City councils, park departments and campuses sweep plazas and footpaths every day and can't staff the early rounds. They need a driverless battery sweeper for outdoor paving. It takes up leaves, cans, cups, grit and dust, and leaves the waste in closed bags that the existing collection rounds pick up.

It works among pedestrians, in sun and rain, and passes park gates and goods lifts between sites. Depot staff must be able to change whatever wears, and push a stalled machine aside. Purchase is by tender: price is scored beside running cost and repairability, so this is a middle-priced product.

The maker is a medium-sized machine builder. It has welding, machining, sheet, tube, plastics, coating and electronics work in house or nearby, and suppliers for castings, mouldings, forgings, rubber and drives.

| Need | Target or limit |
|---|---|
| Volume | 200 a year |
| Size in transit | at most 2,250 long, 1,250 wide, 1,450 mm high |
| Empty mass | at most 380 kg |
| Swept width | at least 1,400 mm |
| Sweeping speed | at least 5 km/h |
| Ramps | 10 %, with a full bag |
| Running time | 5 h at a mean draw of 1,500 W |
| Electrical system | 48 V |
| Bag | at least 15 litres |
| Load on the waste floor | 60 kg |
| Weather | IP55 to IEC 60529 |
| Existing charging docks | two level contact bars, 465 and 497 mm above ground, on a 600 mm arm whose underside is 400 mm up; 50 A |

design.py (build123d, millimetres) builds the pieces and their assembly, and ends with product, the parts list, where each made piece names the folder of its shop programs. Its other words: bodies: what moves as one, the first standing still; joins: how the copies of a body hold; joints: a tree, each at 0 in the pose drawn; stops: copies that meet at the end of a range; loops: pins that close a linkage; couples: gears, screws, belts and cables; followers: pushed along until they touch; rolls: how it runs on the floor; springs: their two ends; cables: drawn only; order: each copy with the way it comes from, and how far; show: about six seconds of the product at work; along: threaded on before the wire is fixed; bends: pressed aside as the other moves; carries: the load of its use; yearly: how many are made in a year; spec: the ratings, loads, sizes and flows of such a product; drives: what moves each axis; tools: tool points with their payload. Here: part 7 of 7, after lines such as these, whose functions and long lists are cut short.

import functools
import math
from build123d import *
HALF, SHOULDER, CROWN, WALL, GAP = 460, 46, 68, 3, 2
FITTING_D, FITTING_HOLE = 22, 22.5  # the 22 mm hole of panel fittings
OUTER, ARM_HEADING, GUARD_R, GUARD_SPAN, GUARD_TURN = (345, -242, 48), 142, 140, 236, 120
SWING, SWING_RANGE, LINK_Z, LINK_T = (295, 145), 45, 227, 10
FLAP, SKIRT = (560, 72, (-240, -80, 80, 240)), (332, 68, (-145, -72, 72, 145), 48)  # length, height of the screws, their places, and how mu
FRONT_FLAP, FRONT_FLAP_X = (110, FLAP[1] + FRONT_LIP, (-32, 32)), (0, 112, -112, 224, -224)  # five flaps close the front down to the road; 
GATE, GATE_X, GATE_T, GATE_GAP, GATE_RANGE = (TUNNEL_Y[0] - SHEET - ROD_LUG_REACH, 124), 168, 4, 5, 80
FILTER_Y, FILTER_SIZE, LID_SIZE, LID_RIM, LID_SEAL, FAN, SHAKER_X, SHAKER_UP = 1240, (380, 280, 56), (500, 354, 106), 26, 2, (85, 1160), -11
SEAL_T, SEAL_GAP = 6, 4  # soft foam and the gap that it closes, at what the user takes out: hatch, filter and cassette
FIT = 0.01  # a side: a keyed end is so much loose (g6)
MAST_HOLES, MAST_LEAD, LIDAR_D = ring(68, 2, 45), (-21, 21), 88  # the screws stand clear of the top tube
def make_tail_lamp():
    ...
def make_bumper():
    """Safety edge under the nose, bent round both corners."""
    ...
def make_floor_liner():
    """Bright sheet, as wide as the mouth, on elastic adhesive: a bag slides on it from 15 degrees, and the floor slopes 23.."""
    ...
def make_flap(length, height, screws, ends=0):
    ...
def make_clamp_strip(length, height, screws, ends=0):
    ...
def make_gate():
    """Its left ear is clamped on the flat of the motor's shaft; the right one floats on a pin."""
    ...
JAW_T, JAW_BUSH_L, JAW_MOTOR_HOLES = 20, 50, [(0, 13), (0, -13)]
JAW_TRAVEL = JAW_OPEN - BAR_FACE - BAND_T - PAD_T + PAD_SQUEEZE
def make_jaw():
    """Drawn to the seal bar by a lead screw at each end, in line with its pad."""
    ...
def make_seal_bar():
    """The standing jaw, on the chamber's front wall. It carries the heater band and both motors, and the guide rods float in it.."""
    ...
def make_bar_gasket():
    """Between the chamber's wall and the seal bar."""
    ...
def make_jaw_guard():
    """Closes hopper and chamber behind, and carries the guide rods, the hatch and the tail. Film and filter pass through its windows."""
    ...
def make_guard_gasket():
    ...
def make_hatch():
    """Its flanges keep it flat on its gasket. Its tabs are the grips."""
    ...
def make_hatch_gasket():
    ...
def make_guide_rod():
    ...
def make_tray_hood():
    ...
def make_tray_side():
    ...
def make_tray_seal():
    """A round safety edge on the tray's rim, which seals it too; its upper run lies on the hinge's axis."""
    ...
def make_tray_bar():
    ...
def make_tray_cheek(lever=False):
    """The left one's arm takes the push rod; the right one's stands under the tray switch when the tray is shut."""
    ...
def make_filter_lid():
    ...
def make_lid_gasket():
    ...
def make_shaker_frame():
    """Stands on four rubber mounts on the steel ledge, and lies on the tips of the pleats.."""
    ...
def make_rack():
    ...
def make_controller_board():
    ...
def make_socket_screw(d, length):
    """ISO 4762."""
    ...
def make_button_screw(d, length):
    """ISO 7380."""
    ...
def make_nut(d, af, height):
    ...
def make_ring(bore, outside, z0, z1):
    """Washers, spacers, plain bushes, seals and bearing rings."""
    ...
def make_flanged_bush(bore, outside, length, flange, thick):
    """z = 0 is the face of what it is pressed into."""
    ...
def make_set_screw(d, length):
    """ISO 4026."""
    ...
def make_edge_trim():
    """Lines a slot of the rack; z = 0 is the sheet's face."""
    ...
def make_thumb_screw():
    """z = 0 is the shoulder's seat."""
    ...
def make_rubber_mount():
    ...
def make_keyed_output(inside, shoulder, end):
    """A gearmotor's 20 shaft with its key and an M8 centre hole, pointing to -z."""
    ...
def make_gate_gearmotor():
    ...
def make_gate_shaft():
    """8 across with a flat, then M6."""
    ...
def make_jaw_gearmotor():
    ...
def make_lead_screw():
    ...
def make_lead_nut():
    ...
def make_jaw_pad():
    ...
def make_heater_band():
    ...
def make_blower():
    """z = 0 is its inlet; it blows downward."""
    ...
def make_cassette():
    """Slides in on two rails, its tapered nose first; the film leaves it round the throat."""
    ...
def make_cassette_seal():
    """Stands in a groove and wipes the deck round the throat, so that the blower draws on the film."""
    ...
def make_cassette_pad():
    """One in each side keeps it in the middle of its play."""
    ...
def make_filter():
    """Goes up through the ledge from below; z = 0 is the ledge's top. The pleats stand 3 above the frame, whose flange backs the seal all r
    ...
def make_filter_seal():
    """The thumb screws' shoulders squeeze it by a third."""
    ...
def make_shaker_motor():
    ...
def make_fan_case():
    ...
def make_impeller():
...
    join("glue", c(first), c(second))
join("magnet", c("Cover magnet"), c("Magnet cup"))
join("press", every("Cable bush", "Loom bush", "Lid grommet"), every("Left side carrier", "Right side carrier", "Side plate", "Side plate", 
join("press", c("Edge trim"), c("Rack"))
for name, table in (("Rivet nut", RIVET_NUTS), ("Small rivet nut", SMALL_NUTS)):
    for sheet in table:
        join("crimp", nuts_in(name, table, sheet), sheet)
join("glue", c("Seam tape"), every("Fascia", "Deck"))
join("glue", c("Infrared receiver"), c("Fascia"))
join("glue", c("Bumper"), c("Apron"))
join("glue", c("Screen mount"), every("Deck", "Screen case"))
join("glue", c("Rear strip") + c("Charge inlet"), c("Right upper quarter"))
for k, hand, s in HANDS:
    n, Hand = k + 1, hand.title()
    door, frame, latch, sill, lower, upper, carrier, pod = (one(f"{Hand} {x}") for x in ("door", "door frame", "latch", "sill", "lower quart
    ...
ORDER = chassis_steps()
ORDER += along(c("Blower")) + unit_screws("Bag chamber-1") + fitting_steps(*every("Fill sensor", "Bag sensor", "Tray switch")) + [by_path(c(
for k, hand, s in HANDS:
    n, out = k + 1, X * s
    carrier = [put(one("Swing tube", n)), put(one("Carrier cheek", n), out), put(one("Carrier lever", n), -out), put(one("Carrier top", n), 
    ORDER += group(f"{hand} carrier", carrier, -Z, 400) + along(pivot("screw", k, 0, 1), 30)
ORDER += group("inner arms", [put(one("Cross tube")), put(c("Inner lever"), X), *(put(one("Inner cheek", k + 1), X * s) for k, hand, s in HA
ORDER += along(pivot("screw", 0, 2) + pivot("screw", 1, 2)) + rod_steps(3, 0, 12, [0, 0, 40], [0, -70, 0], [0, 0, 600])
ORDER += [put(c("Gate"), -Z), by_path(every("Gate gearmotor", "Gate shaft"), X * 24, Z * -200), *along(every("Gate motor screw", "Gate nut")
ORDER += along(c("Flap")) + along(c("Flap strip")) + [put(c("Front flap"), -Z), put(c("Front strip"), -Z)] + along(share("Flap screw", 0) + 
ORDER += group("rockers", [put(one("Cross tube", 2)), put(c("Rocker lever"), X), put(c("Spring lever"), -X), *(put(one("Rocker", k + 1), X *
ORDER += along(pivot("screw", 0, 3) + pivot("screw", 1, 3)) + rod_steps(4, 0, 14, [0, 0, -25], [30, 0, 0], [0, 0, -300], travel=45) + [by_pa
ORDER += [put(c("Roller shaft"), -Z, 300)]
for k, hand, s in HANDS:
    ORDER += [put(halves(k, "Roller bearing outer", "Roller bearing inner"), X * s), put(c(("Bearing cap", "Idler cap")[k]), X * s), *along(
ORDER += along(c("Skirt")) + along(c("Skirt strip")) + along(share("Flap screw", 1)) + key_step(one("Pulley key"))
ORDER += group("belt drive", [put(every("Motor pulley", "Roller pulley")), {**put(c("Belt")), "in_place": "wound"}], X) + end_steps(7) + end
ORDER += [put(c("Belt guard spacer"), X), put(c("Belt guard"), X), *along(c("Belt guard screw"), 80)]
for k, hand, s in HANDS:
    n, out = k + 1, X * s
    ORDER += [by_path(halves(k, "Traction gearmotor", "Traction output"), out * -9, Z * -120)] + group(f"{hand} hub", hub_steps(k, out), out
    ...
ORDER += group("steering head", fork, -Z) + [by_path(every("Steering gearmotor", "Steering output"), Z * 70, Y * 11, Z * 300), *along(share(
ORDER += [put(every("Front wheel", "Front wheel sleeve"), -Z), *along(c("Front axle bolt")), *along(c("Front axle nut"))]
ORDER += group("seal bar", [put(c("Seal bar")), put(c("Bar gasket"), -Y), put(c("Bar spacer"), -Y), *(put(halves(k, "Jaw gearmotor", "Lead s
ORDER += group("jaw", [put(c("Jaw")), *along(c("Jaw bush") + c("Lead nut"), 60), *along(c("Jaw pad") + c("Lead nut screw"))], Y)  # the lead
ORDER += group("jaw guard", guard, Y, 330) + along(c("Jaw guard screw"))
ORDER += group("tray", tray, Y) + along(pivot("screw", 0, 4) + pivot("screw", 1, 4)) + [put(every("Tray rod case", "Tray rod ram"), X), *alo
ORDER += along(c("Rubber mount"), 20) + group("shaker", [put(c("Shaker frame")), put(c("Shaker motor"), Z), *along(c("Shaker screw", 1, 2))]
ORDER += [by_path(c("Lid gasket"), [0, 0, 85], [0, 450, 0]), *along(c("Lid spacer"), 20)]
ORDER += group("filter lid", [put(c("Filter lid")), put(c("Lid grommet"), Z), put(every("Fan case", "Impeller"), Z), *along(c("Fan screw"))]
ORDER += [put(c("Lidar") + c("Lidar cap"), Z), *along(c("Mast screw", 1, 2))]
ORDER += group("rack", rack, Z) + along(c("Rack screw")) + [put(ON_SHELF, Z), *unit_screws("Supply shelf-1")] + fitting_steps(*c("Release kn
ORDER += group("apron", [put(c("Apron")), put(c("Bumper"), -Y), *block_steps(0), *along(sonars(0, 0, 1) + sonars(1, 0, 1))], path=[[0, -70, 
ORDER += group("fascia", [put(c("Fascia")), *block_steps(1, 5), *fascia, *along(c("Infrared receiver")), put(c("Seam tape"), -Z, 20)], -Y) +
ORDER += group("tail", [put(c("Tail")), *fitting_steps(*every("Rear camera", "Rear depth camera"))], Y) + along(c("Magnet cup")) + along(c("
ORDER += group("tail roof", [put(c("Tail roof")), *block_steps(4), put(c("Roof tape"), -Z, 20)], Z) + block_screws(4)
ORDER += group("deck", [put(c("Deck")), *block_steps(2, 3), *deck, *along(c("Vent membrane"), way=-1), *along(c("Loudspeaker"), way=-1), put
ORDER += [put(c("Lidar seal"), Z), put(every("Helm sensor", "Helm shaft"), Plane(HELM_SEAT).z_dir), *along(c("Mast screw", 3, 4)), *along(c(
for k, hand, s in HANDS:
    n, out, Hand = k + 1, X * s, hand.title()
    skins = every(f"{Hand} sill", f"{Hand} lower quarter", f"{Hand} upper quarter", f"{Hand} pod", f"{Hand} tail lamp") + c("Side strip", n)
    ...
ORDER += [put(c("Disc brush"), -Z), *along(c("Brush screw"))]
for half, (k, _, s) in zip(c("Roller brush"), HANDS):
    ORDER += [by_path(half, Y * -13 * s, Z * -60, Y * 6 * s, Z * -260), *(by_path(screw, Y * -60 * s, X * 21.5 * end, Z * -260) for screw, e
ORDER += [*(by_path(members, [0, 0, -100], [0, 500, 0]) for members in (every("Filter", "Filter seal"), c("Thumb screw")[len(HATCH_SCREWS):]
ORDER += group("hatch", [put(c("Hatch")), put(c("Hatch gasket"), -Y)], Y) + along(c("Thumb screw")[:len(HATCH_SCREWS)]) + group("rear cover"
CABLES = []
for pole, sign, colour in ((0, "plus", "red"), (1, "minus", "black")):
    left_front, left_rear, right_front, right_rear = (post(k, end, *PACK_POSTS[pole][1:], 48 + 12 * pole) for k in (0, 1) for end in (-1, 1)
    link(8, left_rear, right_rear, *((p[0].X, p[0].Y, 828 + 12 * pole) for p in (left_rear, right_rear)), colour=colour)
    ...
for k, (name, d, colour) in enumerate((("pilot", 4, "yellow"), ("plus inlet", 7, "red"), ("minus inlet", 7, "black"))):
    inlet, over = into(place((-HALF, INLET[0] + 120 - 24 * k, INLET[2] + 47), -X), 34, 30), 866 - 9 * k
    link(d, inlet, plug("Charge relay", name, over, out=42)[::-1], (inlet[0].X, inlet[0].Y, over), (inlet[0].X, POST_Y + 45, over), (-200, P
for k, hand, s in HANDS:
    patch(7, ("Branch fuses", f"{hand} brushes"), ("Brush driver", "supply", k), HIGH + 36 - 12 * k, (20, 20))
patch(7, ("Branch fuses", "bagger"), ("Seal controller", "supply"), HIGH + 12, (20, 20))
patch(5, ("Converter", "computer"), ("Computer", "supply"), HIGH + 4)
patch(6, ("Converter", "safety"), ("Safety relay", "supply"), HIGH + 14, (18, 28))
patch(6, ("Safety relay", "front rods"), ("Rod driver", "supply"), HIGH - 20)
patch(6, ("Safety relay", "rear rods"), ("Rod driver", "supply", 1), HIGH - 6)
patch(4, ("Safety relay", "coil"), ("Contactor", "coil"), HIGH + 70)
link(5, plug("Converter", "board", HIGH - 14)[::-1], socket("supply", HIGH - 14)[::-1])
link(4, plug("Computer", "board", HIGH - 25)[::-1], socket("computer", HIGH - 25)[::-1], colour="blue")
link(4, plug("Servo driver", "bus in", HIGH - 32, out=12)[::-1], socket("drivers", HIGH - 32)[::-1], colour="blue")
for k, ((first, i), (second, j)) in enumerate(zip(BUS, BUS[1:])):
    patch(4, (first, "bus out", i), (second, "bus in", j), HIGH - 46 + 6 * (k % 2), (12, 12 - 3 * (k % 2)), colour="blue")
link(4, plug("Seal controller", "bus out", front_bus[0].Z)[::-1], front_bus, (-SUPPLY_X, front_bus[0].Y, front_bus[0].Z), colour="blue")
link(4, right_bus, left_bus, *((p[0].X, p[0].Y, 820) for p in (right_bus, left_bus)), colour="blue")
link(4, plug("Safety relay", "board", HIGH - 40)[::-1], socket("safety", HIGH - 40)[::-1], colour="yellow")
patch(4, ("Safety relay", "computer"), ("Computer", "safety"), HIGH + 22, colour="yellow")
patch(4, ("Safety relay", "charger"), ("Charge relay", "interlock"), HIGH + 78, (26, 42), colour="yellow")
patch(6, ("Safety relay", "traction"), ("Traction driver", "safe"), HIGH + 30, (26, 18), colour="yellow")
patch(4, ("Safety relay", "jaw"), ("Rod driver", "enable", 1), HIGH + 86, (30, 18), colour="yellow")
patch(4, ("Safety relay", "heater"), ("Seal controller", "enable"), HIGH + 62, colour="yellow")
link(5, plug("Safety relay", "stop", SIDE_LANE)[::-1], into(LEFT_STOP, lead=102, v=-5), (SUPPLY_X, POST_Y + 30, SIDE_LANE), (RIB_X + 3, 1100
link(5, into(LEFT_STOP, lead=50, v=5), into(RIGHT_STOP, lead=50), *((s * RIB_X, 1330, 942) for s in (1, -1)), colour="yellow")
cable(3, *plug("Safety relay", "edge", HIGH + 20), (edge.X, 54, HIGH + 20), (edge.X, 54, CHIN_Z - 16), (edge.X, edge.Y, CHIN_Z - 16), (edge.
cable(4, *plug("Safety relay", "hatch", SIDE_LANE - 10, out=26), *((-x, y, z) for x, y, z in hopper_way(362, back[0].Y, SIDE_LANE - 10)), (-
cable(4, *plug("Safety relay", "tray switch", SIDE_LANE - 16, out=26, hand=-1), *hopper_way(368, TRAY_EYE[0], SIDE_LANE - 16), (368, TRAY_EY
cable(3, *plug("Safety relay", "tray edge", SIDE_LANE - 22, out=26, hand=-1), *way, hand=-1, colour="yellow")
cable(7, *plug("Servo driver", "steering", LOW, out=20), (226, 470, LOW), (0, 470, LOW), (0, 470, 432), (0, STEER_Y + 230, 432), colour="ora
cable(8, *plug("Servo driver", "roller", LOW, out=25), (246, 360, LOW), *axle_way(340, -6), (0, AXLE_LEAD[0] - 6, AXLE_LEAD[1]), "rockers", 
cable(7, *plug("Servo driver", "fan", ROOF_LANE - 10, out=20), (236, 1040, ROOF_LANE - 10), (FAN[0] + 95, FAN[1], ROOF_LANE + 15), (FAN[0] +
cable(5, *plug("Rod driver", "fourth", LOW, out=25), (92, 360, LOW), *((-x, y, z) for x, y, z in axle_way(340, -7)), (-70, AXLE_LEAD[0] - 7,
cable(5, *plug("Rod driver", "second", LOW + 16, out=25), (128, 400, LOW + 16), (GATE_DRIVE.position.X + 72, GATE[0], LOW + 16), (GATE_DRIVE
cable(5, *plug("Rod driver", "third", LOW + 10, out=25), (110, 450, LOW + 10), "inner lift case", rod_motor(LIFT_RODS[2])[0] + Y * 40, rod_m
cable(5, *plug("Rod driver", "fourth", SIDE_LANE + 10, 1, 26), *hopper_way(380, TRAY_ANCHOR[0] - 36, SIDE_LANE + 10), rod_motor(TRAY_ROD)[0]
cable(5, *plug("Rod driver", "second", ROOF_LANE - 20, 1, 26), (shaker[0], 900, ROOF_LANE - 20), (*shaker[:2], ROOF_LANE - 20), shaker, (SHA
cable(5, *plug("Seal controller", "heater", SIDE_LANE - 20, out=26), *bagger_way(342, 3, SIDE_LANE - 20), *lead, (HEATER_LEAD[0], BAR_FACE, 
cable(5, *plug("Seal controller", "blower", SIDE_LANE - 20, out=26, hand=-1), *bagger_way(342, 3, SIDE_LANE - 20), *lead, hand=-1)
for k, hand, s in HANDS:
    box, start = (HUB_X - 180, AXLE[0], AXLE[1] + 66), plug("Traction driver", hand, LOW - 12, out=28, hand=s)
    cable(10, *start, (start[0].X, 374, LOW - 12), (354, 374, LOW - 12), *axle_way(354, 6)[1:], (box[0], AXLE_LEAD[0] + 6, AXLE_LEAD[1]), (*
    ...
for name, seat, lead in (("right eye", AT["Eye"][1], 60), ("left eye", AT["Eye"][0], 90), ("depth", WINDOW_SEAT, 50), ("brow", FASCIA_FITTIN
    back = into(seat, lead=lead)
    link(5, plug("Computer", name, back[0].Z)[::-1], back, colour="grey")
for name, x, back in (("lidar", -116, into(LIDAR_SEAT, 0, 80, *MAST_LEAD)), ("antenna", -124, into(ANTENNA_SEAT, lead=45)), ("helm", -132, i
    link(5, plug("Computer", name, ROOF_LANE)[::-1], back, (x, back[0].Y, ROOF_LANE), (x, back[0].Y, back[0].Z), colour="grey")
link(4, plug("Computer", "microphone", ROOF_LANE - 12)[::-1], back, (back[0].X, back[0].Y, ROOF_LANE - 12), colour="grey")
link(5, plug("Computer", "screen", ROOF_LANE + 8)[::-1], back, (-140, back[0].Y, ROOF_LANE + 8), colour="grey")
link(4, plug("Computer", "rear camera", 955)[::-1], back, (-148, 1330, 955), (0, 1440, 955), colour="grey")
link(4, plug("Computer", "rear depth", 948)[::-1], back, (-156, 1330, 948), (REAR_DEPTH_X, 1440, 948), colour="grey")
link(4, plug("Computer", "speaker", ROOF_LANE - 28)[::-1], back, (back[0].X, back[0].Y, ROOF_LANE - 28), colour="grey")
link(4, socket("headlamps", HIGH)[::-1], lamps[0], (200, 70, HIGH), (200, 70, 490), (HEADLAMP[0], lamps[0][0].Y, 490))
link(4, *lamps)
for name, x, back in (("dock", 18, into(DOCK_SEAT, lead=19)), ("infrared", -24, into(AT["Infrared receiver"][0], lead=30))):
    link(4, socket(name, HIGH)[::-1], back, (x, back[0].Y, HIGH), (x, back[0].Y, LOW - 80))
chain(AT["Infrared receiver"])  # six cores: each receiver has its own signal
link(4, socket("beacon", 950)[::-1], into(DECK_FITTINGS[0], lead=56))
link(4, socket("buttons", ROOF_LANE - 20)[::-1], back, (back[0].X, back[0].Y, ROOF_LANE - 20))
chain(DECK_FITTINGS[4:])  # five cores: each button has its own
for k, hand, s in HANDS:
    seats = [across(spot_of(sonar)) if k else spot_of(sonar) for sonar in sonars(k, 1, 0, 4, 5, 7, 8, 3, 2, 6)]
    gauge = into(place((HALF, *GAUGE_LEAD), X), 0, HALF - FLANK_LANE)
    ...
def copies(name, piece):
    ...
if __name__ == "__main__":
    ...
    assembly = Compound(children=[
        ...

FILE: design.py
        *copies("Flap", make_flap(*FLAP)),  # Flap
        *copies("Flap strip", make_clamp_strip(*FLAP)),  # Flap strip
        *copies("Front flap", make_flap(*FRONT_FLAP)),  # Front flap
        *copies("Front strip", make_clamp_strip(*FRONT_FLAP)),  # Front strip
        *copies("Skirt", make_flap(*SKIRT)),  # Skirt
        *copies("Skirt strip", make_clamp_strip(*SKIRT)),  # Skirt strip
        *copies("Flap screw", make_button_screw(5, 16)),  # Flap screw
        *copies("Gate", make_gate()),  # Gate
        *copies("Gate screw", make_button_screw(5, 12)),  # Gate screw
        *copies("Gate gearmotor", make_gate_gearmotor()),  # Gate gearmotor
        *copies("Gate shaft", make_gate_shaft()),  # Gate shaft
        *copies("Gate nut", make_nut(6, 10, 7)),  # Gate nut
        *copies("Gate motor screw", make_button_screw(4, 10)),  # Gate motor screw
        *copies("Jaw", make_jaw()),  # Jaw
        *copies("Seal bar", make_seal_bar()),  # Seal bar
        *copies("Bar gasket", make_bar_gasket()),  # Bar gasket
        *copies("Bar spacer", make_ring(5.5, 10, 0, LID_SEAL)),  # Bar spacer
        *copies("Jaw bush", make_ring(12.1, 16 + 4 * FIT, 0, JAW_BUSH_L)),  # Jaw bush
        *copies("Heater band", make_heater_band()),  # Heater band
        *copies("Band screw", make_button_screw(5, 35)),  # Band screw
        *copies("Jaw pad", make_jaw_pad()),  # Jaw pad
        *copies("Jaw guard", make_jaw_guard()),  # Jaw guard
        *copies("Guard gasket", make_guard_gasket()),  # Guard gasket
        *copies("Guard spacer", make_ring(5.5, 10, 0, LID_SEAL)),  # Guard spacer
        *copies("Jaw guard screw", make_button_screw(5, 16)),  # Jaw guard screw
        *copies("Hatch", make_hatch()),  # Hatch
        *copies("Hatch gasket", make_hatch_gasket()),  # Hatch gasket
        *copies("Thumb screw", make_thumb_screw()),  # Thumb screw
        *copies("Guide rod", make_guide_rod()),  # Guide rod
        *copies("Guide screw", make_socket_screw(6, 12)),  # Guide screw
        *copies("Jaw gearmotor", make_jaw_gearmotor()),  # Jaw gearmotor
        *copies("Lead screw", make_lead_screw()),  # Lead screw
        *copies("Lead nut", make_lead_nut()),  # Lead nut
        *copies("Lead nut screw", make_set_screw(5, 10)),  # Lead nut screw
        *copies("Jaw motor screw", make_button_screw(4, 25)),  # Jaw motor screw
        *copies("Film cassette", make_cassette()),  # Film cassette
        *copies("Cassette seal", make_cassette_seal()),  # Cassette seal
        *copies("Cassette pad", make_cassette_pad()),  # Cassette pad
        *copies("Floor liner", make_floor_liner()),  # Floor liner
        *copies("Blower", make_blower()),  # Blower
        *copies("Tray hood", make_tray_hood()),  # Tray hood
        *copies("Tray side", make_tray_side()),  # Tray side
        *copies("Tray bar", make_tray_bar()),  # Tray bar
        *copies("Tray lever", make_tray_cheek(lever=True)),  # Tray lever
        *copies("Tray cheek", make_tray_cheek()),  # Tray cheek
        *copies("Tray seal", make_tray_seal()),  # Tray seal
        *copies("Filter", make_filter()),  # Filter
        *copies("Filter seal", make_filter_seal()),  # Filter seal
        *copies("Shaker frame", make_shaker_frame()),  # Shaker frame
        *copies("Rubber mount", make_rubber_mount()),  # Rubber mount
        *copies("Shaker motor", make_shaker_motor()),  # Shaker motor
        *copies("Shaker screw", make_socket_screw(5, 10)),  # Shaker screw
        *copies("Lid gasket", make_lid_gasket()),  # Lid gasket
        *copies("Lid spacer", make_ring(5.5, 10, 0, LID_SEAL)),  # Lid spacer
        *copies("Filter lid", make_filter_lid()),  # Filter lid
        *copies("Lid grommet", make_flanged_bush(5, 8, WALL + 2, 12, 1.5)),  # Lid grommet
        *copies("Lid screw", make_button_screw(5, 16)),  # Lid screw
        *copies("Fan case", make_fan_case()),  # Fan case
        *copies("Impeller", make_impeller()),  # Impeller
        *copies("Fan screw", make_button_screw(5, 10)),  # Fan screw
        *copies("Battery pack", make_pack()),  # Battery pack
        *copies("Pack washer", make_ring(8.4, 23, 0, 4)),  # Pack washer
        *copies("Pack screw", make_socket_screw(8, 20)),  # Pack screw
        *copies("Stay screw", make_button_screw(5, 16)),  # Stay screw
        *copies("Rack", make_rack()),  # Rack
        *copies("Edge trim", make_edge_trim()),  # Edge trim
        *copies("Rack screw", make_button_screw(5, 12)),  # Rack screw
        *copies("Computer", make_racked("Computer")),  # Computer
        *copies("Safety relay", make_racked("Safety relay")),  # Safety relay
        *copies("Converter", make_racked("Converter")),  # Converter
        *copies("Traction driver", make_racked("Traction driver")),  # Traction driver
        *copies("Servo driver", make_racked("Servo driver")),  # Servo driver
        *copies("Brush driver", make_racked("Brush driver")),  # Brush driver
        *copies("Rod driver", make_racked("Rod driver")),  # Rod driver
        *copies("Seal controller", make_racked("Seal controller")),  # Seal controller
        *copies("Main switch", make_racked("Main switch")),  # Main switch
        *copies("Contactor", make_racked("Contactor")),  # Contactor
        *copies("Fuse", make_racked("Fuse")),  # Fuse
        *copies("Branch fuses", make_racked("Branch fuses")),  # Branch fuses
        *copies("Charge relay", make_racked("Charge relay")),  # Charge relay
        *copies("Unit screw", make_socket_screw(4, 12)),  # Unit screw
        *copies("Board box", make_board_box()),  # Board box
        *copies("Box lid", make_box_lid()),  # Box lid
        *copies("Controller board", make_controller_board()),  # Controller board
        *copies("Board screw", make_socket_screw(3, 6)),  # Board screw
        *copies("Brow camera", make_camera(50, 18)),  # Brow camera
        *copies("Depth camera", make_sensor(80, 36, 12)),  # Depth camera
        *copies("Dock sensor", make_sensor(52, 28, 8)),  # Dock sensor
        *copies("Headlamp", make_headlamp()),  # Headlamp
        *copies("Headlamp lens", make_headlamp_lens()),  # Headlamp lens
        *copies("Eye", make_eye()),  # Eye
        *copies("Contact block", make_contact_block()),  # Contact block
        *copies("Contact bar", make_contact_bar()),  # Contact bar
        *copies("Infrared receiver", make_sonar(8)),  # Infrared receiver
        *copies("Beacon dome", make_beacon_dome()),  # Beacon dome
        *copies("Beacon base", make_collar(66, 6)),  # Beacon base
        *copies("Antenna", make_antenna()),  # Antenna
        *copies("Stop button", make_collar(52, 4)),  # Stop button
        *copies("Stop head", make_stop_head()),  # Stop head
        *copies("Push button", make_collar(25, 4)),  # Push button
        *copies("Release knob", make_release_knob()),  # Release knob
        *copies("Rear camera", make_rear_camera()),  # Rear camera
        *copies("Rear depth camera", make_rear_depth_camera()),  # Rear depth camera
        *copies("Microphone", make_microphone()),  # Microphone
        *copies("Loudspeaker", make_loudspeaker()),  # Loudspeaker
        *copies("Fill sensor", make_fill_sensor()),  # Fill sensor
        *copies("Bag sensor", make_collar(26, 2)),  # Bag sensor
        *copies("Hatch switch", make_collar(26, SEAL_GAP)),  # Hatch switch
        *copies("Tray switch", make_collar(26, SEAL_GAP)),  # Tray switch
        *copies("Fitting nut", make_nut(FITTING_D, 26, 2.5)),  # Fitting nut
        *copies("Sonar", make_sonar()),  # Sonar
        *copies("Side lamp", make_side_lamp()),  # Side lamp
        *copies("Gauge", make_gauge()),  # Gauge
        *copies("Left tail lamp", make_tail_lamp()),  # Left tail lamp
        *copies("Right tail lamp", make_tail_lamp()),  # Right tail lamp
        *copies("Charge inlet", make_charge_inlet()),  # Charge inlet
        *copies("Bumper", make_bumper()),  # Bumper
        *copies("Screen case", make_screen_case()),  # Screen case
        *copies("Screen glass", make_screen_glass()),  # Screen glass
        *copies("Lidar", make_lidar()),  # Lidar
        *copies("Lidar cap", make_lidar_cap()),  # Lidar cap
        *copies("Lidar seal", make_ring(LIDAR_D - 2, LIDAR_D + 12, 0, 3)),  # Lidar seal
        *copies("Helm sensor", make_helm_sensor()),  # Helm sensor
        *copies("Helm shaft", make_keyed_output(-20.2, -HELM_HUB[0], 1 - HELM_HUB[1])),  # Helm shaft
        *copies("Steering wheel", make_steering_wheel()),  # Steering wheel
        *copies("Mast screw", make_socket_screw(6, 16)),  # Mast screw
    ])

LIFTS = {name: RUNS[name][2] for name in ("left lift", "right lift", "inner lift", "roller lift")}
# The jaw stands open while it sweeps: the blower holds the chamber below the hopper's pressure, which draws the film down and keeps the bag open.
# When the fill sensors see it full, the jaw welds two seams, cuts between them and opens again. Only then does the tray open, and the robot rolls on as the bag slides out.
# The tray shuts when the bag sensors and the rear depth camera see the mouth clear.
SWEEPING = {f"{hand} {row} brush": -1080 * s for _, hand, s in HANDS for row in ("outer", "inner")}
WASTE_KG = 60

product = {
    "name": "J110 outdoor sweeper robot",
    "yearly": 200,
    "pieces": PIECES,
    "bodies": BODIES,
    "joins": JOINS,
    "joints": JOINTS,
    "loops": LOOPS,
    "couples": COUPLES,
    "followers": FOLLOWERS,
    "stops": STOPS,
    "bends": [["Tray seal-1", "Mouth frame-1"], *(pressed for k, hand, s in HANDS for pressed in ([one(f"{hand.title()} side seal"), share("Panel block", k)[2]], [one("Door seal", k + 1), one(f"{hand.title()} door")]))],
    "springs": [{"copy": one("Rocker spring"), "from": ["rockers", list(SPRING_ENDS[0])], "to": ["frame", list(SPRING_ENDS[1])]}],
    "drives": DRIVES,
    "tools": [{"on": one("Disc brush", 2 * k + 1), "at": [s * OUTER[0], *OUTER[1:]], "payload_kg": 2} for k, hand, s in HANDS],  # wet litter in the bristles
    "rolls": {"along": [0, -1, 0], "wheels": [["left wheel", "Tyre-1"], ["right wheel", "Tyre-2"], ["front wheel", "Front wheel-1"]]},
    "cables": CABLES,
    "order": ORDER,
    "show": [
        {"move": {"left swing": SWING_RANGE, "right swing": SWING_RANGE, **LIFTS}, "light": True, "seconds": 1},
        {"move": {"roll": 900, **SWEEPING, "roller motor": 3600, "fan": 7200, "gate": GATE_RANGE}, "seconds": 2, "steady": True},
        {"move": {"steering": 50, "steering wheel": 120, "left swing": 0, "right swing": 0, "gate": 0, **dict.fromkeys(LIFTS, 0)}, "seconds": 1},
        {"move": {"steering": 0, "steering wheel": 0, "jaw": JAW_TRAVEL}, "seconds": 0.75},
        {"move": {"jaw": 0}, "seconds": 0.5},
        {"move": {"tray rod": RUNS["tray rod"][1], "roll": 1200}, "seconds": 1},
    ],
    "carries": [{"on": ["Bag chamber-1"], "newtons": 10 * WASTE_KG}],
    # The heater band is that hot only for two seconds a bag, and its backing keeps the seal bar cool
    "spec": {"grams": 380000, "size": [2015, 1100, 1285], "volts": 48, "watts": 1500, "ip": 55, "run_hours": 5, "hot": {"Heater band-1": 180}},
}
